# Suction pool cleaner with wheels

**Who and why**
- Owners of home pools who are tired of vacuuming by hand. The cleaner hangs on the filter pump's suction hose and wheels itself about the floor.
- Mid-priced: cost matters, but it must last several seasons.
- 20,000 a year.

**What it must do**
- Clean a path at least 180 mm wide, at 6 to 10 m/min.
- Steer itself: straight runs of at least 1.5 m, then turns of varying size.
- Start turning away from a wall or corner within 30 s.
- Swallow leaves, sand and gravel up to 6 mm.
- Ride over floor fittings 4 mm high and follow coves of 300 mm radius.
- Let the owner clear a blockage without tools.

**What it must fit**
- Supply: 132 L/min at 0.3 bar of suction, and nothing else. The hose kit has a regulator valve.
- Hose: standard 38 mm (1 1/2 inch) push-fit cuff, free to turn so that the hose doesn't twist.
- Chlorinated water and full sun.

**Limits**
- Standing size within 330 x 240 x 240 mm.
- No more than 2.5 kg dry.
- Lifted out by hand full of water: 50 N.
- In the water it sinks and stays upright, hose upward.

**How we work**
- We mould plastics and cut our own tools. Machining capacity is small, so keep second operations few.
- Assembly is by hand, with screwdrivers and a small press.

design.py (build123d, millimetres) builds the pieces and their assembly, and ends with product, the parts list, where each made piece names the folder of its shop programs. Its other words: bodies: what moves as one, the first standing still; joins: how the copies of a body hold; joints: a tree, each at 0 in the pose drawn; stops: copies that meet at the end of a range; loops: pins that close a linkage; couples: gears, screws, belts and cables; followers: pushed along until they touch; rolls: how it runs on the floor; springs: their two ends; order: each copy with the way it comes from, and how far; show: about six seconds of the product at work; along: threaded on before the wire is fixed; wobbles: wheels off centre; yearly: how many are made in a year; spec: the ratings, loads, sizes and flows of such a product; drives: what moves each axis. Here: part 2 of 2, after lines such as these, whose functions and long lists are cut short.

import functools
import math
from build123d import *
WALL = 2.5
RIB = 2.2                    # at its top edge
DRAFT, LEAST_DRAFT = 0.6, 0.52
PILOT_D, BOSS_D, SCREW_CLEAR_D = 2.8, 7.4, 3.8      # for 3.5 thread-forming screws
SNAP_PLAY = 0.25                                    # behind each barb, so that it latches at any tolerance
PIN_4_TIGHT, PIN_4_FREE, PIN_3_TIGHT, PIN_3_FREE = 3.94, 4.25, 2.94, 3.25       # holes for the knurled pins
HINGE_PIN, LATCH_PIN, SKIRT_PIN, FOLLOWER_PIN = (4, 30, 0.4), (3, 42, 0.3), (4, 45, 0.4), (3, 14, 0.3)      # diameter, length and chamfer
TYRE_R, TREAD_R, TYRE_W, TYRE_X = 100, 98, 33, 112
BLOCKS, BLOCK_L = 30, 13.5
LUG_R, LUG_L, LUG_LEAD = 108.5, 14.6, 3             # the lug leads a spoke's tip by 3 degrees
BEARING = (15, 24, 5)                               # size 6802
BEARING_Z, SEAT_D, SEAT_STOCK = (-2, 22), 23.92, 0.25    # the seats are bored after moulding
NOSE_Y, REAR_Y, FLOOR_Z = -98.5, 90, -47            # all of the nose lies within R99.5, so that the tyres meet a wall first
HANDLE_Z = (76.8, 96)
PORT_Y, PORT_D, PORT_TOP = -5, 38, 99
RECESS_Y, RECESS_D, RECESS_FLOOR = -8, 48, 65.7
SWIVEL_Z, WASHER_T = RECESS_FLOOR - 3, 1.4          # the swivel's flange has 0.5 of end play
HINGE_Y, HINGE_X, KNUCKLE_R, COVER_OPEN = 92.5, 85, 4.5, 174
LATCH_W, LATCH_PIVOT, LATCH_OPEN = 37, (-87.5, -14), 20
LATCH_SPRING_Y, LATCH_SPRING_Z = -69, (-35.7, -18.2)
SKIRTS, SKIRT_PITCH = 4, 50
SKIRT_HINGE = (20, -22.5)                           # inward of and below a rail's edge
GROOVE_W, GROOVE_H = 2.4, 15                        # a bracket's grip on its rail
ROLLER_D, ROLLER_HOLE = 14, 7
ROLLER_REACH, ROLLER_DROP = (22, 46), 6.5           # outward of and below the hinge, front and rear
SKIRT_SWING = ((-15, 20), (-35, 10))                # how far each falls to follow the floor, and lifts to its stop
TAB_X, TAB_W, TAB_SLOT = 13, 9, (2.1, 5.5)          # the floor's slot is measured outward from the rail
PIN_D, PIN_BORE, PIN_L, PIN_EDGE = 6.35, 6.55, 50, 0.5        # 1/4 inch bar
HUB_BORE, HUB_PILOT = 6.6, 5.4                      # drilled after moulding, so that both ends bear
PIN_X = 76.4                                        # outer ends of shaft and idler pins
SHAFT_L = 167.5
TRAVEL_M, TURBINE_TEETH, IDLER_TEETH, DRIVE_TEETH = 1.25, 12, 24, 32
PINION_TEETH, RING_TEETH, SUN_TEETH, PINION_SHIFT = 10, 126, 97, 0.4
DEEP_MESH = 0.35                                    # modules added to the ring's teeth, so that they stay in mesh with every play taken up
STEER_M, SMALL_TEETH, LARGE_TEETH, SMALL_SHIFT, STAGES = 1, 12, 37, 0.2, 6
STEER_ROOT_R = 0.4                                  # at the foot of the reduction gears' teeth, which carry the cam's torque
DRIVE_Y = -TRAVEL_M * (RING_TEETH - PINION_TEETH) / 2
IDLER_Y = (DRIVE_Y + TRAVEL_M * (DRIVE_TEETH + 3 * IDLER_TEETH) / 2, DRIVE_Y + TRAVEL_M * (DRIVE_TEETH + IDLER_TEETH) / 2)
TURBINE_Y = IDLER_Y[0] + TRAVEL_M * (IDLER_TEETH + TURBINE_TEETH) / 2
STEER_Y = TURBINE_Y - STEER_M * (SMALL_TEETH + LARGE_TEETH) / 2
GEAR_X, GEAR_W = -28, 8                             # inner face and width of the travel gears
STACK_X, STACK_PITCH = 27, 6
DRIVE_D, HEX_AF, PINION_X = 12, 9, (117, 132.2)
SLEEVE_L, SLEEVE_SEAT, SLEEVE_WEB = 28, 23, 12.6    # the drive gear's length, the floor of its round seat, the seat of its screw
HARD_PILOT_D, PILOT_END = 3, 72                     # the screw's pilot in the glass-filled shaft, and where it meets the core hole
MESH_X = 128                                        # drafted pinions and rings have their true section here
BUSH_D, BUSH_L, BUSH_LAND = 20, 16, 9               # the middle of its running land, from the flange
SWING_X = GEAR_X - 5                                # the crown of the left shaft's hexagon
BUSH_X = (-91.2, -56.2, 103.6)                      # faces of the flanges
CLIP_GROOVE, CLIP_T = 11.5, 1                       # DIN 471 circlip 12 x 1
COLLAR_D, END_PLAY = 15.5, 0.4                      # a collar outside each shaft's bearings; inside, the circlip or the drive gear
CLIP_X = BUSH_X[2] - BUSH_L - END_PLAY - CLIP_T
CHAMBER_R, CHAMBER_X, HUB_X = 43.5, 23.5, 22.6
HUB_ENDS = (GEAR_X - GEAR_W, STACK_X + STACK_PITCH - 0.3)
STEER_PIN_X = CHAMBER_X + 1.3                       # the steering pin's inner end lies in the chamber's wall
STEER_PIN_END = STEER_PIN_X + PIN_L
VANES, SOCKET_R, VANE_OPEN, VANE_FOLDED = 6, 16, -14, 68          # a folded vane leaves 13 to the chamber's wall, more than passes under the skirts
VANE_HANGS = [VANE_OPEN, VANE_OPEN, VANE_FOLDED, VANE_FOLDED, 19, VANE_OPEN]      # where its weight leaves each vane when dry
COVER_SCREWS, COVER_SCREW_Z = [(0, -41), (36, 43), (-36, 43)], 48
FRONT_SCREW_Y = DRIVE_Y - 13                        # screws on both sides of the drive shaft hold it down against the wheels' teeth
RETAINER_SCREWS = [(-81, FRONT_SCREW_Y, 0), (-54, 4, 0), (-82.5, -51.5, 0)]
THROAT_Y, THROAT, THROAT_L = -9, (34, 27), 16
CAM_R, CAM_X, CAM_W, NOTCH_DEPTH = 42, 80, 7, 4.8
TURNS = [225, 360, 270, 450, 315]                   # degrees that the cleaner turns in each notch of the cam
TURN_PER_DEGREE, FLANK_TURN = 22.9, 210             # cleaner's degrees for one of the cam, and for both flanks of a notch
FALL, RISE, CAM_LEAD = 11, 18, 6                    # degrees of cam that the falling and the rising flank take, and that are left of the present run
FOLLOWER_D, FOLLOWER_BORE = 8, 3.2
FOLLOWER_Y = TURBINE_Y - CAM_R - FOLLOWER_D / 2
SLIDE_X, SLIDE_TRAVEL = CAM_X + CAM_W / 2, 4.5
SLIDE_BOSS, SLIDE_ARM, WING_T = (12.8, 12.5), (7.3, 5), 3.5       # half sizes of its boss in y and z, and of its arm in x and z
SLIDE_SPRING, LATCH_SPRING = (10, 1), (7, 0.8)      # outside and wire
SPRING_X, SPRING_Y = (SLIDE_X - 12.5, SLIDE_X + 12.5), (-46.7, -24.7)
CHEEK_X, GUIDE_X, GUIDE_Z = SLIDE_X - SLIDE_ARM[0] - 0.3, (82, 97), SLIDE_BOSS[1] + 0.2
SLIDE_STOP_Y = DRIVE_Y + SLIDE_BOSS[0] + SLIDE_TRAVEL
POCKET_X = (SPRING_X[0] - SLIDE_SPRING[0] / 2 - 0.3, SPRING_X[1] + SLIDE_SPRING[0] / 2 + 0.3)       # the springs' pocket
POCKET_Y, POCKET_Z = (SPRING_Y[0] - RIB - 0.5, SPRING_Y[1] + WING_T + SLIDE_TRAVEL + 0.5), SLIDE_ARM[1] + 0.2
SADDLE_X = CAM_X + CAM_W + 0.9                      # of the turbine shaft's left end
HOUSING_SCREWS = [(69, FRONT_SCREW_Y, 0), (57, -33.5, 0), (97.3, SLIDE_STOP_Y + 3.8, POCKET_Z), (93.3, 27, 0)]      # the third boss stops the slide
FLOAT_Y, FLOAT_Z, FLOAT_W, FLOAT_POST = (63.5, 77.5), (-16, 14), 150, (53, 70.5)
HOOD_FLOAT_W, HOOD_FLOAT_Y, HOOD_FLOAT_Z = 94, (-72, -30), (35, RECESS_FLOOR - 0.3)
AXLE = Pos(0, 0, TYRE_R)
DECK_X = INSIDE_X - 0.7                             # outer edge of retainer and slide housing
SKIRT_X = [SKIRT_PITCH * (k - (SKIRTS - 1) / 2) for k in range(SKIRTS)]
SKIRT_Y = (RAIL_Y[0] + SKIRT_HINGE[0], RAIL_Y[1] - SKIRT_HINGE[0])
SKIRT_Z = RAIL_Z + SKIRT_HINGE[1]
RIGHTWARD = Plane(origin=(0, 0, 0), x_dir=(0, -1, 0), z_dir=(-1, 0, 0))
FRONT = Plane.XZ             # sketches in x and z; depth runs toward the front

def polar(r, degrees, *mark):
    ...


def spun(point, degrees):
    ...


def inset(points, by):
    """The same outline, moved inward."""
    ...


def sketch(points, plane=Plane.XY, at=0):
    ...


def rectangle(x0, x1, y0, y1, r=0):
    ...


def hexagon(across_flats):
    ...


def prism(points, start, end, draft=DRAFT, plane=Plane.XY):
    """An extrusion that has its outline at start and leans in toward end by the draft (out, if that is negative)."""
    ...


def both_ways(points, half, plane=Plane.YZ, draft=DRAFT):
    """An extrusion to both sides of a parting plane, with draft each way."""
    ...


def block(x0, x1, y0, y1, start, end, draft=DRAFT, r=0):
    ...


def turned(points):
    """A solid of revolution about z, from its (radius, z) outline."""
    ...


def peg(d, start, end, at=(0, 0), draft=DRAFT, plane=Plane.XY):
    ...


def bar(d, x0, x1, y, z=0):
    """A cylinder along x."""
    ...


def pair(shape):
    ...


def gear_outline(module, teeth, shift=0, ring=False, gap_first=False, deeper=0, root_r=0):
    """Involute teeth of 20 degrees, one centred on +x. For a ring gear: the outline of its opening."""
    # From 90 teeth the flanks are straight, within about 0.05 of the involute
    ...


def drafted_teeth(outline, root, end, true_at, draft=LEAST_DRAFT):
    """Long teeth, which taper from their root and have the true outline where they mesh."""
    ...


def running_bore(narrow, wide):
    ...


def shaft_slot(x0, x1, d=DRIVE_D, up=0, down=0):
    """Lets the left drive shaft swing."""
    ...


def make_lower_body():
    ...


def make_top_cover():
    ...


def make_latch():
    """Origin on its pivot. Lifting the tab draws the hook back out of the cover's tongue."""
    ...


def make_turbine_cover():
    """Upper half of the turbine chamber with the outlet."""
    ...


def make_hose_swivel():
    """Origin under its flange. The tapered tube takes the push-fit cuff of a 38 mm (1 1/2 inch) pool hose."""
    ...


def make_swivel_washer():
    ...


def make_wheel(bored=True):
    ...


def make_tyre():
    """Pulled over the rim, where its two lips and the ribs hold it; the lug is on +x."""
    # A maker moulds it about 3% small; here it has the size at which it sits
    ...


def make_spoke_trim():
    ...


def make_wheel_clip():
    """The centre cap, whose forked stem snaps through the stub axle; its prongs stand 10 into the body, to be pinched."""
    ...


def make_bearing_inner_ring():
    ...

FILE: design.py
def make_bearing_outer_ring():
    bore, outside, width = BEARING
    race, r = outside / 2 - 1.45, bore / 2 + 1.5
    with BuildPart() as ring:
        revolve(sketch([(race, 0), (outside / 2, 0), (outside / 2, width), (race, width), (race, width - 1.4), (r, width - 1.43), (r - 0.6, width / 2, "arc"), (r, 1.43), (race, 1.4)], Plane.XZ), Axis.Z)
    return ring.part


# ---------------------------------------------------------------- turbine and gears
def make_turbine_hub(drilled=True):
    socket = [(5.5, -1.2), (SOCKET_R - 5.45, -1.2), (SOCKET_R - 2.5, -5, "arc"), (SOCKET_R + 3.1, -4.66), (SOCKET_R + 2.3, -2.2), (SOCKET_R - 3.2, 0, "arc"),
              (SOCKET_R + 1.3, 2.92), (SOCKET_R + 1, 5.5), (SOCKET_R - 2.5, 5, "arc"), (SOCKET_R - 5.45, 1.2), (5.5, 1.2)]
    with BuildPart() as hub:
        add(peg(2 * (SOCKET_R + 6), 2 - HUB_X, -HUB_X))
        add(peg(14.3, HUB_X, 2 - HUB_X, draft=-LEAST_DRAFT))
        with PolarLocations(0, VANES):
            add(prism(socket, 2 - HUB_X, HUB_X, LEAST_DRAFT))
        add(drafted_teeth(gear_outline(TRAVEL_M, TURBINE_TEETH), -HUB_X, HUB_ENDS[0], GEAR_X))
        add(drafted_teeth(gear_outline(STEER_M, SMALL_TEETH, SMALL_SHIFT), HUB_X, HUB_ENDS[1], HUB_X))
        add([peg(HUB_PILOT, 0, end, draft=-LEAST_DRAFT) for end in HUB_ENDS], mode=Mode.SUBTRACT)
        if drilled:
            add(peg(HUB_BORE, *HUB_ENDS, draft=0), mode=Mode.SUBTRACT)
    return hub.part


def make_vane():
    """Stiff polyether TPU, Shore 70 D, so that the loaded tip stays off the chamber's wall. Origin in the large bead; the blade curls toward +y."""
    # The root bead is round, and the socket's lips stop the blade
    low, high = 2.2 - HUB_X, HUB_X
    with BuildPart() as vane:
        add(peg(5.95, low, high, draft=-LEAST_DRAFT))
        add(prism([(1.5, -1.4), (13.3, -0.3, "arc"), (22.7, 10.5), (21.3, 11.3), (12.7, 1.3, "arc"), (2, 0.2)], low, high, -LEAST_DRAFT))
        add(peg(3.4, low, high, (22, 11), -LEAST_DRAFT))
    return vane.part


def make_idler():
    with BuildPart() as gear:
        add(prism(gear_outline(TRAVEL_M, IDLER_TEETH), 0, GEAR_W, 0))
        add([peg(22, 2.7, 0, draft=-2), peg(22, GEAR_W - 2.7, GEAR_W, draft=-2)], mode=Mode.SUBTRACT)
        add([peg(11.4, GEAR_W / 2, -1, draft=1), peg(11.4, GEAR_W / 2, GEAR_W + 1.2, draft=1)])
        add(running_bore(GEAR_W + 1.2, -1), mode=Mode.SUBTRACT)
    return gear.part


def make_drive_gear():
    """Keyed by the right shaft's hexagon and screwed to its end; the left shaft's hexagon is crowned, and swings in the other socket."""
    with BuildPart() as gear:
        add(prism(gear_outline(TRAVEL_M, DRIVE_TEETH, gap_first=True), 0, GEAR_W, 0))
        add([peg(32, 2.7, 0, draft=-2), peg(32, GEAR_W - 2.7, GEAR_W, draft=-2)], mode=Mode.SUBTRACT)
        add([peg(15.8, GEAR_W / 2, 0), peg(15.8, GEAR_W / 2, SLEEVE_L)])
        add([prism(hexagon(HEX_AF - 0.08), SLEEVE_WEB, 0, -DRAFT), prism(hexagon(HEX_AF), SLEEVE_WEB + WALL, SLEEVE_L, -DRAFT)], mode=Mode.SUBTRACT)
        add([peg(DRIVE_D + 0.15, SLEEVE_SEAT, SLEEVE_L, draft=0), peg(SCREW_CLEAR_D, 0, SLEEVE_L, draft=0)], mode=Mode.SUBTRACT)
    return gear.part


def shaft_pinion():
    """The long teeth that end both drive shafts."""
    return drafted_teeth(gear_outline(TRAVEL_M, PINION_TEETH, PINION_SHIFT, deeper=DEEP_MESH), *PINION_X, MESH_X)


def collar(bearing_end):
    x = bearing_end + END_PLAY
    return turned([(0, x), (DRIVE_D / 2 + 0.3, x), (COLLAR_D / 2, x + 0.1), (COLLAR_D / 2, x + 1.9), (DRIVE_D / 2 + 0.3, x + 2), (0, x + 2)])


def make_right_drive_shaft():
    """z is the distance from the cleaner's middle."""
    start, shoulder = SLEEVE_WEB + WALL - GEAR_X, SLEEVE_SEAT + 0.3 - GEAR_X
    with BuildPart() as shaft:
        add(prism(hexagon(HEX_AF - 0.1), start, shoulder, -DRAFT))
        add([peg(DRIVE_D, shoulder, PINION_X[0], draft=0), collar(BUSH_L - BUSH_X[0]), shaft_pinion()])
        add([peg(HARD_PILOT_D, start, PILOT_END, draft=LEAST_DRAFT), peg(4.4, PILOT_END, PINION_X[1], draft=-LEAST_DRAFT)], mode=Mode.SUBTRACT)
    return shaft.part


def make_left_drive_shaft():
    """z is the distance from the cleaner's middle, toward the left."""
    with BuildPart() as shaft:
        loft([sketch(hexagon(HEX_AF - less), at=SWING_X + z) for less, z in ((0.8, -3.2), (0.2, 0), (0.8, 4))], ruled=True)
        add(turned([(0, GEAR_X - 1), (4, GEAR_X - 1), (4, GEAR_X + 1), (DRIVE_D / 2, GEAR_X + 4), (DRIVE_D / 2, PINION_X[0]), (0, PINION_X[0])]))
        add([collar(BUSH_X[2]), shaft_pinion()])
        add(turned(rectangle(CLIP_GROOVE / 2, DRIVE_D, CLIP_X - 0.05, CLIP_X + CLIP_T + 0.05)), mode=Mode.SUBTRACT)
        # lattice: diamonds along the middle and notches along the edges, to a web on the parting plane
        for way in (1, -1):
            with Locations(*[(0, 0, -13 + 17 * k) for k in range(6)]):
                add(prism([(0, -7), (3.7, 0), (0, 7), (-3.7, 0)], way * 1.1, way * 7, -1, FRONT), mode=Mode.SUBTRACT)
            with Locations(*[(0, 0, -4.5 + 17 * k) for k in range(5)]):
                add([prism([(edge * 1.5, 0), (edge * 6.5, -8), (edge * 6.5, 8)], way * 1.1, way * 7, -1, FRONT) for edge in (1, -1)], mode=Mode.SUBTRACT)
        add([peg(4.6, 80.5, PINION_X[1], draft=-LEAST_DRAFT), peg(3.6, -22, GEAR_X - 9, draft=-DRAFT)], mode=Mode.SUBTRACT)
    return shaft.part


def make_shaft_bearing():
    """Flanged bush; its bore widens toward both ends so that the left shaft can swing in it."""
    r, land = BUSH_D / 2, DRIVE_D / 2 + 0.1
    with BuildPart() as bush:
        revolve(sketch([(land + 0.45, 0), (r + 2, 0), (r + 2, 2), (r, 2), (r, BUSH_L - 0.6), (r - 0.6, BUSH_L), (land + 0.35, BUSH_L), (land, BUSH_LAND + 1.5), (land, BUSH_LAND - 1.5)], Plane.XZ), Axis.Z)
    return bush.part


def make_reduction_gear():
    face = STACK_PITCH - 1
    with BuildPart() as gear:
        add(prism(gear_outline(STEER_M, LARGE_TEETH, -SMALL_SHIFT, gap_first=True, root_r=STEER_ROOT_R), 0, face, 0))
        add(turned([(5.4, 0), (5.5, face - WALL), (14.5, face - WALL), (14.6, 0)]), mode=Mode.SUBTRACT)
        add(prism(gear_outline(STEER_M, SMALL_TEETH, SMALL_SHIFT, root_r=STEER_ROOT_R), face, 2 * STACK_PITCH - 0.2, 0))
        add(running_bore(0, 2 * STACK_PITCH), mode=Mode.SUBTRACT)
    return gear.part


def cam_outline():
    """Five notches between equal lobes; the follower is on -x. The flank that lifts it against the springs is the longer one,
    to spare the last gears; the other still lets the cleaner be rolled backward."""
    floors = [(turn - FLANK_TURN) / TURN_PER_DEGREE for turn in TURNS]
    lobe = (360 - sum(floors)) / len(TURNS) - FALL - RISE
    points, a, low = [], 180 + CAM_LEAD, CAM_R - NOTCH_DEPTH
    waist = (low + CAM_R) / 2 + 0.4
    for floor in floors:
        b = a + FALL + floor
        points += [polar(CAM_R, a), polar(waist, a + FALL / 2, "arc"), polar(low, a + FALL), polar(low, b - floor / 2, "arc"), polar(low, b),
                   polar(waist, b + RISE / 2, "arc"), polar(CAM_R, b + RISE), polar(CAM_R, b + RISE + lobe / 2, "arc")]
        a = b + RISE + lobe
    return points


def make_cam():
    """Origin at the rim's inner face. Six ribs in its sleeve enter the last reduction gear's pinion."""
    end = STACK_X + STAGES * STACK_PITCH - 0.8 - CAM_X
    with BuildPart() as cam:
        add(prism(cam_outline(), 0, CAM_W, 0))
        add(prism(inset(cam_outline(), 2.4), WALL, CAM_W, -1), mode=Mode.SUBTRACT)
        add([peg(19.2, 0, end), peg(11.4, WALL, SADDLE_X - 0.3 - CAM_X, draft=1)])
        add(peg(14.5, end, 0), mode=Mode.SUBTRACT)
        with PolarLocations(0, SMALL_TEETH // 2, 180 / SMALL_TEETH):
            add(prism([(5.7, -0.42), (7.8, -1.15), (7.8, 1.15), (5.7, 0.42)], end, 0, -LEAST_DRAFT))
        add(running_bore(0, 12), mode=Mode.SUBTRACT)
    return cam.part


def slide_seat():
    """Takes the left shaft's bearing, whose flange is trapped between the slide and the side wall."""
    r, land = BUSH_D / 2 + 0.07, BUSH_X[2] - BUSH_LAND - SLIDE_X
    return Plane.YZ.location * turned([(0, -40), (r + 0.5, -40), (r, land - 3), (r, land + 3), (r + 0.3, 40), (0, 40)])


def make_steering_slide():
    """Origin on the drive shaft, in the cam's middle plane. Its fork straddles the cam, and a spring presses on each wing."""
    (long, high), (wide, deep), gap = SLIDE_BOSS, SLIDE_ARM, CAM_W / 2 + 0.5
    roller, wing = FOLLOWER_Y - DRIVE_Y, SPRING_Y[1] - DRIVE_Y
    quarter = [(long - 0.05, 4.5), (4.8, high)]
    half = [(long, 0), *quarter, *[(-y, z) for y, z in quarter[::-1]]]
    span = POCKET_X[1] - SLIDE_X - 0.25
    fork = [(gap, long - 1), (wide, long - 1), (wide, wing), (span, wing), (span, wing + WING_T), (gap, wing + WING_T)]
    with BuildPart() as slide:
        add(prism(half + [(-y, -z) for y, z in half], -20, 20, 0, Plane.YZ))
        add(both_ways(rectangle(-wide, BUSH_X[2] - 2 - SLIDE_X, -20, 20), high, Plane.XY), mode=Mode.INTERSECT)
        add(pair(both_ways(fork, deep, Plane.XY)))
        add(both_ways(rectangle(-gap - 1, gap + 1, long - 1, roller - FOLLOWER_D / 2 - 0.5), 1.3, Plane.XY))
        add([slide_seat(), bar(PIN_3_TIGHT, -wide - 1, wide + 1, roller)], mode=Mode.SUBTRACT)
    return slide.part


def make_follower_roller():
    """Runs on the cam, so that nothing rubs there."""
    with BuildPart() as roller:
        add(peg(FOLLOWER_D, 0, CAM_W, draft=0))
        chamfer(roller.edges().filter_by(GeomType.CIRCLE), 0.3)
        add(peg(FOLLOWER_BORE, 0, CAM_W, draft=0), mode=Mode.SUBTRACT)
    return roller.part


def arch(radius, x0, x1, y):
    """Half a sleeve along x, standing on the seam plane."""
    return bar(2 * radius, x0 - 1, x1 + 1, y) & block(x0, x1, y - 20, y + 20, 0, 20)


def make_shaft_retainer():
    """Clamps the turbine shaft, both idler pins and the right drive shaft's bearings in their saddles."""
    pins, waist = (TURBINE_Y, *IDLER_Y), DRIVE_D / 2 + 0.6
    outer, inner = BUSH_X[0] + 2.5, BUSH_X[1] - BUSH_L - 0.4      # between the bearings it narrows, to make room for a screw
    with BuildPart() as retainer:
        add(prism([(-37.5, TURBINE_Y + 8), (-PIN_X - 3, TURBINE_Y + 8), (-PIN_X - 3, -38), (-97, DRIVE_Y + 14), (-97, DRIVE_Y + 5), (-59, DRIVE_Y + 5), (-59, -52), (-37.5, -45)], 0, WALL))
        add(block(outer + 0.5, inner - 0.5, FRONT_SCREW_Y - 5, DRIVE_Y, 0, WALL))
        add([arch(PIN_D / 2 + 2.3, -PIN_X - 2.5, -37.8, y) for y in pins] + [arch(waist + 2.3, outer, inner, DRIVE_Y)])
        add([arch(BUSH_D / 2 + 2.3, x0, x1, DRIVE_Y) for x0, x1 in ((-DECK_X, outer + RIB), (inner - RIB, -58.3))])
        add(arch(BUSH_D / 2 + 4.4, BUSH_X[0] - 4.2, BUSH_X[0] + 2.2, DRIVE_Y))
        add([bar(PIN_D, -PIN_X - 0.2, -36, y) for y in pins] + [bar(2 * waist, -105, -57, DRIVE_Y)], mode=Mode.SUBTRACT)
        add([bar(BUSH_D, -105, outer, DRIVE_Y), bar(BUSH_D, inner, -57, DRIVE_Y)], mode=Mode.SUBTRACT)
        add(Plane.YZ.location * Pos(DRIVE_Y, 0, BUSH_X[0] - 1) * turned([(0, -1.3), (BUSH_D / 2 + 2.2, -1.15), (BUSH_D / 2 + 2.2, 1.15), (0, 1.3)]), mode=Mode.SUBTRACT)
        with Locations(*RETAINER_SCREWS):
            add(peg(SCREW_CLEAR_D, -1, 4, draft=0), mode=Mode.SUBTRACT)
    return retainer.part


def slide_tunnel(wall=0):
    """The room in which the slide's boss runs, or the form of the housing over it."""
    front = DRIVE_Y - SLIDE_BOSS[0] - 0.5
    outline = [(front, 0), (front + 0.1, POCKET_Z), (front + 7.6, GUIDE_Z), (SLIDE_STOP_Y - 7.5, GUIDE_Z), (SLIDE_STOP_Y, POCKET_Z), (SPRING_Y[0], POCKET_Z), (SPRING_Y[0] + 0.1, 0)]
    return prism(inset(outline, -wall), 60, 110, 0, Plane.YZ)


def slide_pocket():
    """The outer form of the slide housing's pocket."""
    return ((slide_tunnel(WALL) & block(CHEEK_X - RIB, DECK_X, -99, 0, 0, 20))
            + block(POCKET_X[0] - RIB, DECK_X, POCKET_Y[0] - RIB, POCKET_Y[1] + RIB, 0, POCKET_Z + WALL))


def make_slide_housing():
    """Guides the slide from above, covers its springs, and clamps the steering pin and the turbine shaft's left end."""
    (front_x, front_y, _), (inner_x, inner_y, _), _, (rear_x, rear_y, _) = HOUSING_SCREWS
    side, web = POCKET_X[0] - RIB, SADDLE_X + 2.4
    tie = [(SLIDE_STOP_Y - 7, 0), (rear_y - 4, 0), (rear_y - 4, WALL), (TURBINE_Y - 3, GUIDE_Z), (SLIDE_STOP_Y - 7, GUIDE_Z)]
    with BuildPart() as housing:
        add(slide_pocket())
        add(block(CAM_X - 0.7, SADDLE_X, FOLLOWER_Y + 3, 40, 0, 10, -DRAFT), mode=Mode.SUBTRACT)
        add(block(web, 110, SPRING_Y[1] + 3.7, 40, 0, 10, -DRAFT), mode=Mode.SUBTRACT)      # room to pinch the wheel's clip
        # a rib ties the turbine shaft's sleeve to the pocket and stiffens the roof; it falls toward the rear screw, to clear the driver
        add(prism(tie, SADDLE_X - 1, web + 1, 0, Plane.YZ) & block(SADDLE_X, web, -99, 40, 0, 20))
        add(prism([(inner_x - 5, inner_y + 4), (inner_x - 5, inner_y - 4), (side + 1, inner_y - 12), (side + 1, POCKET_Y[1] + 1), (STEER_PIN_END + 2.7, POCKET_Y[1] + 1),
                   (STEER_PIN_END + 2.7, STEER_Y + 8), (side, STEER_Y + 8), (side, POCKET_Y[1] - 2), (inner_x - 1, inner_y + 4)], 0, WALL))
        add([block(front_x - 5.5, CHEEK_X - 1, front_y - 5, DRIVE_Y - 7, 0, WALL), block(SADDLE_X + 0.5, rear_x + 5, rear_y - 7.5, rear_y + 5, 0, WALL)])
        add([arch(PIN_D / 2 + 2.3, side + 0.3, STEER_PIN_END + 2.4, STEER_Y), arch(PIN_D / 2 + 2.3, SADDLE_X + 0.5, SHAFT_L - PIN_X + 2.2, TURBINE_Y)])
        add([slide_tunnel() & block(CHEEK_X, x, -99, y, GUIDE_Z + 1, -1, -DRAFT) for x, y in ((110, SLIDE_STOP_Y + 0.5), (POCKET_X[1], 0))], mode=Mode.SUBTRACT)
        add(block(*POCKET_X, *POCKET_Y, POCKET_Z, 0, -DRAFT), mode=Mode.SUBTRACT)
        add([bar(PIN_D, side - 1, STEER_PIN_END + 0.2, STEER_Y), bar(PIN_D, SADDLE_X - 1, SHAFT_L - PIN_X + 0.2, TURBINE_Y)], mode=Mode.SUBTRACT)
        add(shaft_slot(CHEEK_X - 4, CHEEK_X + 1, down=2), mode=Mode.SUBTRACT)
        with Locations(*HOUSING_SCREWS):
            add([peg(SCREW_CLEAR_D, -1, 4, draft=0), peg(7.2, WALL, 6, draft=-2)], mode=Mode.SUBTRACT)
    return housing.part


def rod(d, length, edge=PIN_EDGE):
    with BuildPart() as piece:
        Cylinder(d / 2, length, align=(Align.CENTER, Align.CENTER, Align.MIN))
        chamfer(piece.edges().filter_by(GeomType.CIRCLE), edge)
    return piece.part


def make_turbine_shaft():
    return rod(PIN_D, SHAFT_L)


def make_gear_pin():
    return rod(PIN_D, PIN_L)


# Rolled knurls on the next four pins stand 0.1 proud where plastic grips them, and are not drawn
def make_hinge_pin():
    return rod(*HINGE_PIN)


def make_latch_pin():
    return rod(*LATCH_PIN)


def make_skirt_pin():
    """Hinge of a skirt, or axle of a pair of rollers."""
    return rod(*SKIRT_PIN)


def make_follower_pin():
    return rod(*FOLLOWER_PIN)


def coil(d, wire, length):
    with BuildPart() as spring:
        revolve(sketch(rectangle(d / 2 - wire, d / 2, 0, length), Plane.XZ), Axis.Z)
    return spring.part


def make_slide_spring():
    return coil(*SLIDE_SPRING, SPRING_Y[1] - SPRING_Y[0])


def make_latch_spring():
    return coil(*LATCH_SPRING, LATCH_SPRING_Z[1] - LATCH_SPRING_Z[0])


def make_float():
    """Pushed on two posts at the rear; ribs in the top cover keep it there."""
    with BuildPart() as foam:
        add(block(-FLOAT_W / 2, FLOAT_W / 2, *FLOAT_Y, FLOAT_Z[0], FLOAT_Z[1], -DRAFT, 3))
        fillet(foam.faces().sort_by(Axis.Z)[-1].edges(), 2.9)
        add(pair(peg(3.2, FLOAT_Z[0] + 17, FLOAT_Z[0], FLOAT_POST, -DRAFT)), mode=Mode.SUBTRACT)
    return foam.part


def make_hood_float():
    """Sits on the turbine cover's front tower, is keyed by its rib, and is trapped under the hood."""
    (front, rear), (low, top), tower = HOOD_FLOAT_Y, HOOD_FLOAT_Z, COVER_SCREWS[0]
    with BuildPart() as foam:
        add(block(-HOOD_FLOAT_W / 2, HOOD_FLOAT_W / 2, front, rear, low, top + 1, 1, 3))
        add(prism([(front - 1, low), (rear + 1, low), (rear + 1, top), (-42.5, top), (-58.5, 58.8, "arc"), (front - 1, 48.6)], -60, 60, 0, Plane.YZ), mode=Mode.INTERSECT)
        add([peg(12.2, COVER_SCREW_Z, low, tower, -1), peg(8.4, low, top + 1, tower, -1), block(-1.3, 1.3, tower[1], rear + 1, 42.5, low, -1)], mode=Mode.SUBTRACT)
    return foam.part


# ---------------------------------------------------------------- underside
def make_throat():
    """Clip-in nozzle that aims the water at the turbine's front; its two legs are pinched to take it out. Origin at the floor's underside."""
    a, b, catch, low = THROAT[0] / 2, THROAT[1] / 2, WALL + SNAP_PLAY, -THROAT_L
    with BuildPart() as throat:
        add([block(-21.4, 21.4, -b - 2.2, b + 2.2, low, low - 2, r=4), block(-a, a, -b, b, WALL, low, -DRAFT, 10)])
        add([block(-0.9, 0.9, way * (b - 1), way * (b + 1.9), 0, low, -DRAFT) for way in (1, -1)])
        leg = [(19.6, low), (21.4, low), (21.62, catch), (22.3, catch), (22.25, catch + 0.75), (21.1, catch + 3.3), (20.1, catch + 3.3)]
        add(pair(prism(leg, -8, 8, 0, FRONT) & block(15, 25, -5.15, 5.15, low, 10)))
        add(block(2 - a, a - 2, 2 - b, b - 2, WALL + 1, low - 3, -DRAFT, 8), mode=Mode.SUBTRACT)
    return throat.part


def apron():
    """The underside of a skirt bracket, from its rail down to the lip over the skirt's knuckle."""
    rail, top = -SKIRT_HINGE[0], -SKIRT_HINGE[1]
    return [(rail + 2.5, top - WALL), (-2, 5), (7.5, 5)]


def tab_window():
    """Opens the skirt bracket under the barb of its tab."""
    rail, top = -SKIRT_HINGE[0], -SKIRT_HINGE[1]
    return block(TAB_X - TAB_W / 2 - 0.3, TAB_X + TAB_W / 2 + 0.3, rail - 7.6, rail - 5.22, top + 0.5, top - 8, -DRAFT)

def make_skirt_bracket():
    """Origin on the skirt's hinge. Its groove grips nearly the whole height of the rail, so that it can't rock, and its tab snaps through the floor."""
    half, (rail, top), (knee, corner, lip) = SKIRT_PITCH / 2 - 0.3, (-SKIRT_HINGE[0], -SKIRT_HINGE[1]), apron()
    catch, barb, inner = FLOOR_Z + WALL - SKIRT_Z + SNAP_PLAY, rail - TAB_SLOT[1] - 1.15, GROOVE_W / 2
    nose = [(rail - 7, top), (rail - 9.1, top - 0.9, "arc"), (rail - 10, top - 3), (rail - 10.05, top - 6), (rail - 7.9, top - 6), (rail - 7.8, top - WALL)]
    with BuildPart() as bracket:
        add(prism([*nose, knee, corner, lip, (lip[0] - 0.05, lip[1] + WALL), (corner[0] + 1, corner[1] + WALL), (knee[0] + 1, top)], -half - 1, half + 1, 0, Plane.YZ))
        add(block(-half, half, -40, 20, top, 0, -DRAFT), mode=Mode.INTERSECT)
        add(block(-half, half, rail + inner, rail + inner + 2, top, top + GROOVE_H))
        add([block(x0, x1, rail - inner - 2, rail - inner, top, top + GROOVE_H) for x0, x1 in ((-half, TAB_X - TAB_W / 2 - 1.8), (TAB_X + TAB_W / 2 + 1.8, half))])
        tab = [(rail - 2.8, top - 1), (rail - 5.2, top - 1), (rail - 5.42, catch), (barb, catch), (barb + 0.05, catch + 0.8), (rail - 4.7, catch + 4), (rail - 3.7, catch + 4)]
        add(prism(tab, 0, 25, 0, Plane.YZ) & block(TAB_X - TAB_W / 2 - 0.2, TAB_X + TAB_W / 2 + 0.2, -40, 0, top - 1, 50))
        add(tab_window(), mode=Mode.SUBTRACT)
        add(pair(prism([(-4.3, 8), (-4.1, 0), (0, -4.05, "arc"), (4.1, 0), (4.25, 6), (-2, 6)], 10, 26, 0, Plane.YZ) & block(18.3, 22.8, -9, 9, 8, -5)))
        add(bar(PIN_4_TIGHT, -half, half, 0), mode=Mode.SUBTRACT)
    return bracket.part


def skirt_knuckle(drop, lift, fin_foot):
    """The skirts' hinge barrel. Its tail meets the bracket's lip when the skirt hangs, its fin the apron when the skirt is lifted."""
    knee, corner, _ = apron()
    y, z, lip = (knee[0] + corner[0]) / 2, (knee[1] + corner[1]) / 2 - 0.05, corner[1] - 0.05
    end = spun((7, lip), drop)
    tail = [spun((3.4, 1.6), drop), (end[0], end[1] - 2.2), end, spun((4.6, lip), drop), spun((1.9, 3.4), drop)]
    fin = [(-5, -0.8), spun((y, z), lift), spun((y - 2.2, z), lift), (-17, fin_foot)]
    return [both_ways([(4.5, 0), (0, 4.5, "arc"), (-4.5, 0), (0, -4.5, "arc")], 18.1), both_ways(tail, 8), both_ways(fin, 1.5)]


def skirt_bore(at=(0, 0)):
    return pair(peg(PIN_4_FREE, 0, 30, at, -DRAFT, Plane.YZ))


def make_front_skirt():
    """Origin on its hinge, which lies low behind the rollers: an edge that meets them, or the ramp between them, lifts the skirt."""
    y, z = -ROLLER_REACH[0], -ROLLER_DROP
    arch_r, lip, foot = ROLLER_D / 2 + 0.35, (y - 11.5, z + 3.4), (y - 2.7, z - 6)
    with BuildPart() as skirt:
        add(both_ways([(-6.3, 1.2), (y + 6, z + 7.9), (y + 1, z + 9.7), (y - 6, z + 8.9, "arc"), (y - 12.4, z + 5.2), lip, (y - 10.3, z + 3.5), (y - 4.2, z + 6.05), (y + 2.5, z + 6.9, "arc"),
                       (y + arch_r, z), (y + arch_r - 0.15, z - 4), (y + 9.5, z - 4), (y + 9.7, z + 5.3), (-6.3, -1.7)], SKIRT_PITCH / 2 - 0.3))
        add([*skirt_knuckle(*SKIRT_SWING[0], 1), both_ways(rectangle(-7, -3, -1.6, 1.1), 17.8)])
        add(both_ways([lip, foot, (y + 1, z - 6), (y + 4.2, z - 1, "arc"), (y + 1.1, z + 4.1), (y + 1.1, z + 8.5), (y - 1.2, z + 8.5), (y - 1.2, z + 4.1), (y - 3.5, z + 2.4),
                       (y - 4.6, z + 0.4), (y - 5.6, z + 0.4), (y - 9.8, z + 4.9)], 15.4))
        add(skirt_bore() + skirt_bore((y, z)), mode=Mode.SUBTRACT)
    return skirt.part


def make_rear_skirt():
    """Origin on its hinge. It trails on rollers, 90 behind the axle; lifted to its stop, it props the body against the drive's reaction and the hose's pull."""
    y, z = -ROLLER_REACH[1], -ROLLER_DROP
    inner, outer = ROLLER_D / 2 + 0.35, ROLLER_D / 2 + 2.65
    about = lambda r, degrees, *mark: (y + polar(r, degrees)[0], z + polar(r, degrees)[1], *mark)
    with BuildPart() as skirt:
        add(both_ways([(-6.3, 0.6), (y + outer, z - 1.6), about(outer, 0), about(outer, 60, "arc"), about(outer, 125), about(inner, 125), about(inner, 60, "arc"), about(inner, 0),
                       (y + inner, z - 5), (-6.3, -2.8)], SKIRT_PITCH / 2 - 0.3))
        add([*skirt_knuckle(*SKIRT_SWING[1], -4.2), both_ways([(-3, 1.4), (-7, 0.3), (-7, -2.9), (-3, -1.9)], 17.8)])
        add(both_ways([about(4.2, 105), about(4.2, 200, "arc"), about(4.2, 270), (y + inner + 1, z - 4.2), (y + inner + 1, z - 1.9), about(4.2, -27), about(4.2, 20, "arc"),
                       about(4.2, 75), (y + 1.1, z + 8.5), (y - 1.1, z + 8.5)], 15.4))
        add(skirt_bore() + skirt_bore((y, z)), mode=Mode.SUBTRACT)
    return skirt.part


def make_roller():
    r = ROLLER_D / 2
    with BuildPart() as roller:
        revolve(sketch([(PIN_4_TIGHT / 2, 0), (4, 0), (r - 0.3, 0.2), (r, 0.5), (r, 2.6), (4.2, 2.9), (4.2, 5.3), (r, 5.6), (r, 8.3), (r - 0.5, 8.8), (0, 9.1), (0, ROLLER_HOLE), (PIN_4_TIGHT / 2, ROLLER_HOLE)], Plane.XZ), Axis.Z)
    return roller.part


# ---------------------------------------------------------------- bought
def make_screw():
    """Pan head thread-forming screw 3.5 x 13."""
    with BuildPart() as screw:
        revolve(sketch([(0, -13), (0.35, -13), (1.75, -10.2), (1.75, 0), (3.3, 0), (3.3, 1.7), (2.25, 2.9), (0, 2.9)], Plane.XZ), Axis.Z)
        add([block(-a, a, -b, b, 3, 1.2, 8) for a, b in ((1.9, 0.45), (0.45, 1.9))], mode=Mode.SUBTRACT)
    return screw.part


def make_circlip():
    """DIN 471, as it sits in its groove."""
    inner, lug, back, gap, wide = CLIP_GROOVE / 2, 3.3, 1.8, 3.3, 3.4
    with BuildPart() as ring:
        with BuildSketch():
            with Locations((0, 0.2 * back)):
                Circle(inner + 0.8 * back)
            with Locations((0, -0.6 * inner)):
                Rectangle(gap + 2 * wide, inner + lug, align=(Align.CENTER, Align.MAX))
            Circle(inner + lug, mode=Mode.INTERSECT)
            Circle(inner, mode=Mode.SUBTRACT)
            Rectangle(gap, inner + 2 * lug, align=(Align.CENTER, Align.MAX), mode=Mode.SUBTRACT)
            with Locations(((gap + wide) / 2, -6.5), (-(gap + wide) / 2, -6.5)):
                Circle(0.85, mode=Mode.SUBTRACT)
        extrude(amount=CLIP_T)
    return ring.part


# ---------------------------------------------------------------- assembly
def across(x, y, z=0, turn=0, side=1):
    """The place of a piece whose z runs along +x (side 1) or -x, from the middle of the wheel axis."""
    return AXLE * Pos(x, y, z) * (Plane.YZ if side > 0 else RIGHTWARD).location * Rot(Z=turn)


SIDES = (1, -1)              # left, right
WHEEL_TURN = {1: 37 * 360 / RING_TEETH, -1: 10 * 360 / RING_TEETH}
TYRE_TURN = {1: LUG_LEAD, -1: LUG_LEAD + 3 * 360 / BLOCKS}
WHEELS = [across(side * TYRE_X, 0, 0, WHEEL_TURN[side], side) for side in SIDES]
FRONT_HINGES = [AXLE * Pos(x, SKIRT_Y[0], SKIRT_Z) for x in SKIRT_X]
REAR_HINGES = [AXLE * Pos(x, SKIRT_Y[1], SKIRT_Z) * Rot(Z=180) for x in SKIRT_X]
ROLLER_Y, ROLLER_Z = (SKIRT_Y[0] - ROLLER_REACH[0], SKIRT_Y[1] + ROLLER_REACH[1]), SKIRT_Z - ROLLER_DROP
ROLLER_AXLES = [AXLE * Pos(x, y, ROLLER_Z) for y in ROLLER_Y for x in SKIRT_X]
DECK_SCREWS = len(RETAINER_SCREWS + HOUSING_SCREWS)
SCREW_SEATS = [AXLE * Pos(x, y, top + WALL) for x, y, top in RETAINER_SCREWS + HOUSING_SCREWS] + [AXLE * Pos(*at, COVER_SCREW_Z - 3) * Rot(X=180) for at in COVER_SCREWS]
SCREW_SEATS.append(across(GEAR_X - SLEEVE_WEB, DRIVE_Y))

if __name__ == "__main__":
    inner_ring, outer_ring, bush, screw = make_bearing_inner_ring(), make_bearing_outer_ring(), make_shaft_bearing(), make_screw()
    vane, idler, gear, pin, spring, clip = make_vane(), make_idler(), make_reduction_gear(), make_gear_pin(), make_slide_spring(), make_wheel_clip()
    bracket, front_skirt, rear_skirt, roller = make_skirt_bracket(), make_front_skirt(), make_rear_skirt(), make_roller()
    latch_pin, hinge_pin, skirt_pin = make_latch_pin(), make_hinge_pin(), make_skirt_pin()
    assembly = Compound(children=[
        AXLE * make_lower_body(),  # Lower body-1
        AXLE * make_top_cover(),  # Top cover-1
        AXLE * make_turbine_cover(),  # Turbine cover-1
        AXLE * Pos(0, PORT_Y, SWIVEL_Z) * make_hose_swivel(),  # Hose swivel-1
        AXLE * Pos(0, PORT_Y, SWIVEL_Z - WASHER_T) * make_swivel_washer(),  # Swivel washer-1
        *[across(side * (HINGE_X - HINGE_PIN[1] / 2), HINGE_Y, side=side) * hinge_pin for side in SIDES],  # Hinge pin
        AXLE * Pos(0, *LATCH_PIVOT) * make_latch(),  # Latch-1
        across(-LATCH_PIN[1] / 2, *LATCH_PIVOT) * latch_pin,  # Latch pin-1
        AXLE * Pos(0, LATCH_SPRING_Y, LATCH_SPRING_Z[0]) * make_latch_spring(),  # Latch spring-1
        *[place * make_wheel() for place in WHEELS],  # Wheel
        *[place * Rot(Z=TYRE_TURN[side]) * make_tyre() for place, side in zip(WHEELS, SIDES)],  # Tyre
        *[place * make_spoke_trim() for place in WHEELS],  # Spoke trim
        *[across(side * TYRE_X, 0, 0, 0, side) * clip for side in SIDES],  # Wheel clip
        *[place * Pos(Z=z) * inner_ring for place in WHEELS for z in BEARING_Z],  # Bearing inner ring
        *[place * Pos(Z=z) * outer_ring for place in WHEELS for z in BEARING_Z],  # Bearing outer ring
        across(-PIN_X, TURBINE_Y) * make_turbine_shaft(),  # Turbine shaft-1
        across(0, TURBINE_Y) * make_turbine_hub(),  # Turbine hub-1
        *[across(0, TURBINE_Y, 0, k * 360 / VANES) * Pos(X=SOCKET_R) * Rot(Z=fold) * vane for k, fold in enumerate(VANE_HANGS)],  # Vane
        *[across(x, y) * pin for x, y in ((-PIN_X, IDLER_Y[0]), (-PIN_X, IDLER_Y[1]), (STEER_PIN_X, STEER_Y))],  # Gear pin
        *[across(GEAR_X - GEAR_W, y, 0, turn) * idler for y, turn in zip(IDLER_Y, (180 / IDLER_TEETH, 0))],  # Idler
        across(GEAR_X, DRIVE_Y, side=-1) * make_drive_gear(),  # Drive gear-1
        across(0, DRIVE_Y, side=-1) * make_right_drive_shaft(),  # Right drive shaft-1
        across(0, DRIVE_Y) * make_left_drive_shaft(),  # Left drive shaft-1
        across(CLIP_X, DRIVE_Y) * make_circlip(),  # Circlip-1
        *[across(x, DRIVE_Y, side=-1) * bush for x in BUSH_X],  # Shaft bearing
        *[across(STACK_X + k * STACK_PITCH, (STEER_Y, TURBINE_Y)[k % 2], 0, 180 * (k % 2)) * gear for k in range(STAGES)],  # Reduction gear
        across(CAM_X, TURBINE_Y) * make_cam(),  # Cam-1
        AXLE * Pos(SLIDE_X, DRIVE_Y) * make_steering_slide(),  # Steering slide-1
        across(CAM_X, FOLLOWER_Y) * make_follower_roller(),  # Follower roller-1
        across(SLIDE_X - FOLLOWER_PIN[1] / 2, FOLLOWER_Y) * make_follower_pin(),  # Follower pin-1
        *[AXLE * Pos(x, SPRING_Y[0]) * Rot(X=-90) * spring for x in SPRING_X],  # Slide spring
        AXLE * make_shaft_retainer(),  # Shaft retainer-1
        AXLE * make_slide_housing(),  # Slide housing-1
        *[place * screw for place in SCREW_SEATS],  # Screw
        AXLE * make_float(),  # Float-1
        AXLE * make_hood_float(),  # Hood float-1
        AXLE * Pos(0, THROAT_Y, FLOOR_Z) * make_throat(),  # Throat-1
        *[place * bracket for place in FRONT_HINGES + REAR_HINGES],  # Skirt bracket
        *[place * Pos(X=-SKIRT_PIN[1] / 2) * Rot(Y=90) * skirt_pin for place in FRONT_HINGES + REAR_HINGES + ROLLER_AXLES],  # Skirt pin
        *[place * front_skirt for place in FRONT_HINGES],  # Front skirt
        *[place * rear_skirt for place in REAR_HINGES],  # Rear skirt
        *[across(x + side * 15.65, y, ROLLER_Z, side=side) * roller for y in ROLLER_Y for x in SKIRT_X for side in SIDES],  # Roller
    ])

BLUE, BLACK, WHITE, STEEL = "#0f6fe6 plastic", "#111113 plastic", "white plastic", "stainless steel"
MADE = {"Lower body": ("ABS", BLACK), "Top cover": ("ABS", BLUE), "Turbine cover": ("ABS", BLACK), "Hose swivel": ("acetal (POM)", "#1c1d21 plastic"),
        "Swivel washer": ("HDPE", WHITE), "Latch": ("ABS", BLUE), "Wheel": ("ABS", "#33363b plastic"), "Tyre": ("TPE", "#2e2c29 rubber"),
        "Spoke trim": ("ABS", BLUE), "Wheel clip": ("acetal (POM)", "#232326 plastic"), "Turbine hub": ("acetal (POM)", "#efe6cf plastic"), "Vane": ("TPU", "#efe6cf plastic"),
        "Idler": ("acetal (POM)", WHITE), "Drive gear": ("acetal (POM)", WHITE), "Right drive shaft": ("PBT-GF30", BLACK), "Left drive shaft": ("PBT-GF30", BLACK),
        "Shaft bearing": ("acetal (POM)", WHITE), "Reduction gear": ("acetal (POM)", WHITE), "Cam": ("acetal (POM)", WHITE), "Steering slide": ("acetal (POM)", WHITE),
        "Follower roller": ("acetal (POM)", WHITE), "Shaft retainer": ("acetal (POM)", WHITE), "Slide housing": ("ABS", "dark grey plastic"), "Throat": ("ABS", BLACK),
        "Float": ("foam", "#e9ebd8 plastic"), "Hood float": ("foam", "#e9ebd8 plastic"),
        "Skirt bracket": ("PP", BLACK), "Front skirt": ("PP", BLACK), "Rear skirt": ("PP", BLACK), "Roller": ("acetal (POM)", BLACK),
        **{name: ("stainless steel 316", STEEL) for name in ("Turbine shaft", "Gear pin", "Hinge pin", "Latch pin", "Skirt pin", "Follower pin")},
        "Slide spring": ("stainless steel 304", STEEL), "Latch spring": ("stainless steel 304", STEEL)}
WHEEL_BEARING = {"bought": "open ball bearing 6802, acetal races and glass balls", "material": "acetal (POM)", "finish": WHITE}
A4 = {"material": "stainless steel 316", "finish": STEEL}


def copies(name, count, first=1):
    return [f"{name}-{k}" for k in range(first, first + count)]


def hinge(name, on, y, z=0, x=0, way=1, **more):
    """A joint about x, at a place measured from the wheel axis; it moves the body of its own name."""
    return {"name": name, "type": "hinge", "on": on, "moves": name, "at": [x, y, TYRE_R + z], "axis": [way, 0, 0], **more}


def put(names, way=None, travel=None, **more):
    return {"put": [names] if isinstance(names, str) else names, **({"from": way, "travel": travel} if way else {}), **more}


UP, DOWN, LEFT, RIGHT, AHEAD = [0, 0, 1], [0, 0, -1], [1, 0, 0], [-1, 0, 0], [0, -1, 0]
WHEEL_NAMES = {1: "left wheel", 2: "right wheel"}
FOUR, EIGHT = range(1, SKIRTS + 1), range(1, 2 * SKIRTS + 1)
SKIRT_COPIES = copies("Front skirt", SKIRTS) + copies("Rear skirt", SKIRTS)
SKIRT_BODIES = [name.lower().replace("-", " ") for name in SKIRT_COPIES]
COVER_SCREW_COPIES = copies("Screw", len(COVER_SCREWS), DECK_SCREWS + 1)
GEAR_SCREW = f"Screw-{len(SCREW_SEATS)}"


def wheel_steps(k, outward):
    inward, (inner, outer) = [-v for v in outward], (2 * k - 1, 2 * k)
    rings = lambda n: [f"Bearing inner ring-{n}", f"Bearing outer ring-{n}"]
    return [{"group": WHEEL_NAMES[k], "steps": [put(f"Wheel-{k}"), put(rings(inner), inward, 10), put(rings(outer), outward, 15),
                                                put(f"Spoke trim-{k}", outward, 20), put(f"Tyre-{k}", outward, 40)]},
            put("@" + WHEEL_NAMES[k], outward, 45), put(f"Wheel clip-{k}", outward, 50)]


def roller_pin(k):
    return f"Skirt pin-{2 * SKIRTS + k}"


def skirt_steps(k):
    steps = [put(f"Skirt bracket-{k}"), put(SKIRT_COPIES[k - 1], DOWN, 20), put(f"Skirt pin-{k}", LEFT, 50),
             put(roller_pin(k), LEFT, 50), put(f"Roller-{2 * k - 1}", LEFT, 12), put(f"Roller-{2 * k}", RIGHT, 12)]
    return [{"group": f"skirt {k}", "steps": steps}, put(f"@skirt {k}", DOWN, 30)]


def laid_in(name, steps):
    """What sits on one shaft or pin is threaded on it, and is laid in its saddles as one; its teeth roll into mesh."""
    return [{"group": name, "steps": steps}, put("@" + name, UP, 60)]


def idler_steps(k):
    """An idler comes in beside the gear ahead of it, and rolls down that gear's teeth into its saddles."""
    pitch_point = [0, IDLER_Y[k - 1] - TRAVEL_M * IDLER_TEETH / 2, TYRE_R]
    return [{"group": f"idler {k}", "steps": [put(f"Gear pin-{k}"), put(f"Idler-{k}", LEFT, 15)]},
            put(f"@idler {k}", turn={"at": pitch_point, "axis": LEFT, "angle": 12}, path=[[0, 3.5, 1], [0, 0, 40]])]


def vane_joint(k):
    """Vanes fold in turn: the one behind gives way to a vane that lies right back, and the one ahead must rise before it can open."""
    fold, (y, z) = VANE_HANGS[k], polar(SOCKET_R, k * 360 / VANES)
    ahead, behind = (k - 1) % VANES, (k + 1) % VANES
    first = {f"vane {n + 1}": to - VANE_HANGS[n] for n, to in ((ahead, min(VANE_HANGS[ahead], 45)), (behind, max(VANE_HANGS[behind], 19))) if to != VANE_HANGS[n]}
    return hinge(f"vane {k + 1}", "turbine", TURBINE_Y + y, z, range=[VANE_OPEN - fold, VANE_FOLDED - fold], holds_by="load", **({"after": first} if first else {}))


product = {
    "name": "Two-wheel suction pool cleaner",
    "yearly": 20000,
    "pieces": {
        **{name: {"folder": name.lower().replace(" ", "_"), "material": material, "finish": finish} for name, (material, finish) in MADE.items()},
        "Bearing inner ring": {**WHEEL_BEARING, "grams": 0.5}, "Bearing outer ring": {**WHEEL_BEARING, "grams": 1.5},
        "Screw": {"bought": "TAPPING 3.5x13", **A4},
        "Circlip": {"bought": "stainless shaft circlip DIN 471 12 x 1, groove 11.5 x 1.1", "grams": 0.5, **A4}},
    "bodies": {
        "frame": ["Lower body-1"],
        "cover": ["Top cover-1", "Turbine cover-1", "Swivel washer-1", "Hood float-1", *copies("Hinge pin", 2), *COVER_SCREW_COPIES],
        "swivel": ["Hose swivel-1"], "latch": ["Latch-1", "Latch pin-1"], "turbine": ["Turbine hub-1"],
        **{f"vane {k}": [f"Vane-{k}"] for k in range(1, VANES + 1)},
        "idler 1": ["Idler-1"], "idler 2": ["Idler-2"], "drive shaft": ["Drive gear-1", "Right drive shaft-1", GEAR_SCREW], "left shaft": ["Left drive shaft-1", "Circlip-1"],
        **{name: [f"Wheel-{k}", f"Tyre-{k}", f"Spoke trim-{k}", *copies("Bearing outer ring", 2, 2 * k - 1)] for k, name in WHEEL_NAMES.items()},
        **{f"reduction {k}": [f"Reduction gear-{k}"] for k in range(1, STAGES)},
        "cam": [f"Reduction gear-{STAGES}", "Cam-1"], "slide": ["Steering slide-1", "Shaft bearing-3", "Follower pin-1"], "follower": ["Follower roller-1"],
        **{body: [copy] for body, copy in zip(SKIRT_BODIES, SKIRT_COPIES)},
        **{f"rollers {k}": [roller_pin(k), *copies("Roller", 2, 2 * k - 1)] for k in EIGHT}},
    # Every pressed pin is knurled. The bearings' outer rings are also trapped between the hub's shoulders, the axle's collar and the clip.
    "joins": [
        *[[pin, "Top cover-1", "press"] for pin in copies("Hinge pin", 2)], ["Latch pin-1", "Latch-1", "press"],
        *[[f"Bearing outer ring-{n}", f"Wheel-{(n + 1) // 2}", "press"] for n in range(1, 5)],
        *[join for k in (1, 2) for join in ([f"Tyre-{k}", f"Wheel-{k}", "snap"], [f"Spoke trim-{k}", f"Wheel-{k}", "snap"], [f"Wheel clip-{k}", "Lower body-1", "snap"])],
        ["Circlip-1", "Left drive shaft-1", "snap"], ["Follower pin-1", "Steering slide-1", "press"],
        ["Float-1", "Lower body-1", "press"], ["Throat-1", "Lower body-1", "snap"],
        *[join for k in EIGHT for join in ([f"Skirt bracket-{k}", "Lower body-1", "snap"], [f"Skirt pin-{k}", f"Skirt bracket-{k}", "press"])],
        *[[f"Roller-{n}", roller_pin((n + 1) // 2), "press"] for n in range(1, 4 * SKIRTS + 1)]],
    "joints": [
        hinge("turbine", "frame", TURBINE_Y, way=-1),
        *[vane_joint(k) for k in range(VANES)],
        *[hinge(f"idler {k + 1}", "frame", y, x=GEAR_X - GEAR_W / 2) for k, y in enumerate(IDLER_Y)],
        hinge("drive shaft", "frame", DRIVE_Y, x=-80),
        # The left shaft turns in the drive gear's socket, and swings 2 degrees about its crowned hexagon as the slide carries its bearing.
        {"name": "left shaft", "type": "ball", "on": "frame", "moves": "left shaft", "at": [SWING_X, DRIVE_Y, TYRE_R], "axis": [1, 0, 0], "range": [-5, 5]},
        hinge("left wheel", "frame", 0, x=TYRE_X + TYRE_W / 2), hinge("right wheel", "frame", 0, x=-TYRE_X - TYRE_W / 2),
        *[hinge(f"reduction {k + 1}", "frame", (STEER_Y, TURBINE_Y)[k % 2], x=STACK_X + (k + 1) * STACK_PITCH, way=(1, -1)[k % 2]) for k in range(STAGES - 1)],
        hinge("cam", "frame", TURBINE_Y, x=CAM_X, way=-1),
        {"name": "slide", "type": "slide", "on": "frame", "moves": "slide", "at": [SLIDE_X, DRIVE_Y, TYRE_R], "axis": [0, 1, 0], "range": [0, SLIDE_TRAVEL]},
        hinge("follower", "slide", FOLLOWER_Y, x=SLIDE_X),
        hinge("latch", "frame", *LATCH_PIVOT, way=-1, range=[0, LATCH_OPEN]),
        hinge("cover", "frame", HINGE_Y, way=-1, range=[0, COVER_OPEN], after={"latch": LATCH_OPEN}, holds_by="hand"),
        {"name": "swivel", "type": "hinge", "on": "cover", "moves": "swivel", "at": [0, PORT_Y, TYRE_R + RECESS_FLOOR], "axis": [0, 0, 1]},
        *[hinge(f"{end} skirt {k}", "frame", y, SKIRT_Z, x, way, range=list(swing), holds_by="load")
          for end, y, way, swing in zip(("front", "rear"), SKIRT_Y, (-1, 1), SKIRT_SWING) for k, x in zip(FOUR, SKIRT_X)],
        *[hinge(f"rollers {k + 1}", body, ROLLER_Y[k // SKIRTS], ROLLER_Z, SKIRT_X[k % SKIRTS]) for k, body in enumerate(SKIRT_BODIES)]],
    "loops": [{"type": "slot", "between": ["slide", "left shaft"], "at": [BUSH_X[2] - BUSH_LAND, DRIVE_Y, TYRE_R], "axis": [0, 0, 1], "along": LEFT}],
    "stops": [
        {"joint": "latch", "at": LATCH_OPEN, "between": ["Latch-1", "Lower body-1"]},
        *[{"joint": "cover", "at": at, "between": ["Top cover-1", "Lower body-1"]} for at in (0, COVER_OPEN)],
        {"joint": "slide", "at": SLIDE_TRAVEL, "between": ["Steering slide-1", "Lower body-1"]},
        *[{"joint": SKIRT_BODIES[k], "at": at, "between": [SKIRT_COPIES[k], f"Skirt bracket-{k + 1}"]} for k in range(2 * SKIRTS) for at in SKIRT_SWING[k // SKIRTS]],
        *[{"joint": f"vane {k}", "at": at - fold, "between": [f"Vane-{k}", "Turbine hub-1"]} for k, fold in enumerate(VANE_HANGS, 1) for at in (VANE_OPEN, VANE_FOLDED)]],
    # In a notch of the cam the left pinion swings 5.7 from the ring into the inner teeth, never in both, and the left wheel runs backward at
    # 10/97 of the shaft's speed. The springs hold it there with 26 N, against 23 N with the turbine stalled on that wheel alone.
    "couples": [
        {"follows": "idler 1", "drive": "turbine", "ratio": TURBINE_TEETH / IDLER_TEETH, "between": ["Idler-1", "Turbine hub-1"]},
        {"follows": "idler 2", "drive": "idler 1", "ratio": -1, "between": ["Idler-2", "Idler-1"]},
        {"follows": "drive shaft", "drive": "idler 2", "ratio": -IDLER_TEETH / DRIVE_TEETH, "between": ["Drive gear-1", "Idler-2"]},
        {"follows": "right wheel", "drive": "drive shaft", "ratio": PINION_TEETH / RING_TEETH, "between": ["Wheel-2", "Right drive shaft-1"]},
        {"follows": "left shaft.turn", "drive": "drive shaft", "ratio": 1, "between": ["Left drive shaft-1", "Drive gear-1"]},
        {"follows": "left wheel", "drive": "left shaft.turn", "ratio": PINION_TEETH / RING_TEETH, "between": ["Wheel-1", "Left drive shaft-1"]},
        *[{"follows": f"reduction {k}" if k < STAGES else "cam", "drive": f"reduction {k - 1}" if k > 1 else "turbine", "ratio": SMALL_TEETH / LARGE_TEETH,
           "between": [f"Reduction gear-{k}", f"Reduction gear-{k - 1}" if k > 1 else "Turbine hub-1"]} for k in range(1, STAGES + 1)]],
    "followers": [{"joint": "slide", "between": ["Follower roller-1", "Cam-1"], "toward": 1}],
    # It has no cables, boards or sensors: the pool pump's suction, 132 L/min at 24 to 34 kPa, is its whole supply.
    "drives": [{"joint": "turbine", "by": ["Lower body-1", "Turbine hub-1"], "rated": 0.09, "peak": 0.15, "speed": 2520}],
    "springs": [
        *[{"copy": f"Slide spring-{k}", "from": ["frame", [x, SPRING_Y[0], TYRE_R]], "to": ["slide", [x, SPRING_Y[1], TYRE_R]]} for k, x in enumerate(SPRING_X, 1)],
        {"copy": "Latch spring-1", "from": ["frame", [0, LATCH_SPRING_Y, TYRE_R + LATCH_SPRING_Z[0]]], "to": ["latch", [0, LATCH_SPRING_Y, TYRE_R + LATCH_SPRING_Z[1]]]}],
    # The body hangs level between the wheels. Under load it rears 5 degrees, onto the rear rollers, and the front skirts fall to follow the floor.
    "rolls": {"along": AHEAD, "wheels": [["right wheel", "Tyre-2"], ["left wheel", "Tyre-1"], *[[f"rollers {k}", f"Roller-{2 * k}"] for k in EIGHT]], "driven_by": "right wheel", "wobbles": True},
    "order": [
        put("Lower body-1"), put("Latch-1", path=[[0, 0, -13], [0, -45, 0]]), put("Latch pin-1", LEFT, 43.5), put("Latch spring-1", UP, 45),
        *laid_in("drive shafts", [
            put("Right drive shaft-1"), put("Shaft bearing-1", LEFT, 75), put("Shaft bearing-2", LEFT, 40), put("Drive gear-1", LEFT, 25), put(GEAR_SCREW, LEFT, 30),
            {"group": "left shaft", "steps": [
                put("Left drive shaft-1"), put("Shaft bearing-3", RIGHT, 145), put("Circlip-1", RIGHT, 130),
                {"group": "slide", "steps": [put("Steering slide-1"), put("Follower roller-1", UP, 15), put("Follower pin-1", LEFT, 15)]}, put("@slide", RIGHT, 145)]},
            put("@left shaft", LEFT, 20)]),
        # With the slide back at its stop, each spring is squeezed between two fingers and pushed down into its open pocket.
        put(copies("Slide spring", 2), UP, 20),
        *idler_steps(2), *idler_steps(1),
        *laid_in("steering pin", [put("Gear pin-3"), *[put(gear, RIGHT, 40) for gear in copies("Reduction gear", STAGES)[-2::-2]]]),
        *laid_in("turbine", [put("Turbine hub-1"), put(copies("Vane", VANES), LEFT, 55), put("Turbine shaft-1", RIGHT, 115),
                             *[put(gear, LEFT, 65) for gear in copies("Reduction gear", STAGES)[1::2]], put("Cam-1", LEFT, 35)]),
        put("Shaft retainer-1", UP, 30), put("Slide housing-1", UP, 40), put(copies("Screw", DECK_SCREWS), UP, 30), put("Float-1", UP, 50),
        {"group": "cover", "steps": [put("Top cover-1"), put("Hose swivel-1", DOWN, 40), put("Swivel washer-1", DOWN, 15), put("Hood float-1", DOWN, 70),
                                     put("Turbine cover-1", DOWN, 70), put(COVER_SCREW_COPIES, DOWN, 60)]},
        put("@cover", UP, 60), put("Hinge pin-1", LEFT, 35), put("Hinge pin-2", RIGHT, 35),
        put("Throat-1", DOWN, 20),
        *[step for k in EIGHT for step in skirt_steps(k)],
        *wheel_steps(1, LEFT), *wheel_steps(2, RIGHT)],
    "show": [
        {"move": {"turbine": 2500, "swivel": 150}, "seconds": 1, "steady": True},
        {"move": {"turbine": 3750, **{f"front skirt {k}": SKIRT_SWING[0][1] - 1 for k in FOUR}}, "seconds": 0.5, "steady": True},
        {"move": {"turbine": 5000, **{f"front skirt {k}": 0 for k in FOUR}, **{f"rear skirt {k}": SKIRT_SWING[1][1] - 1 for k in FOUR}}, "seconds": 0.5, "steady": True},
        {"move": {"turbine": 6250, "swivel": 60, **{f"rear skirt {k}": 0 for k in FOUR}}, "seconds": 0.5, "steady": True},
        {"move": {"latch": LATCH_OPEN}, "seconds": 0.3}, {"move": {"cover": 120}, "seconds": 0.8},
        {"move": {"latch": 0, "turbine": 12400}, "seconds": 3, "steady": True}],
    "spec": {
        "size": [295, 200, 210],
        "grams": 2000,
        "loads": [{"on": "Top cover-1", "newtons": 50, "way": UP, "at": [0, 52, TYRE_R + HANDLE_Z[0]]}],        # lifted out by its handle, full of water
        # the 0.3 bar is suction at the port, not pressure
        "flows": [{"of": "water", "bar": 0.3, "in": [0, THROAT_Y, TYRE_R + FLOOR_Z - THROAT_L], "out": [0, PORT_Y, TYRE_R + PORT_TOP - 5]}]},
}
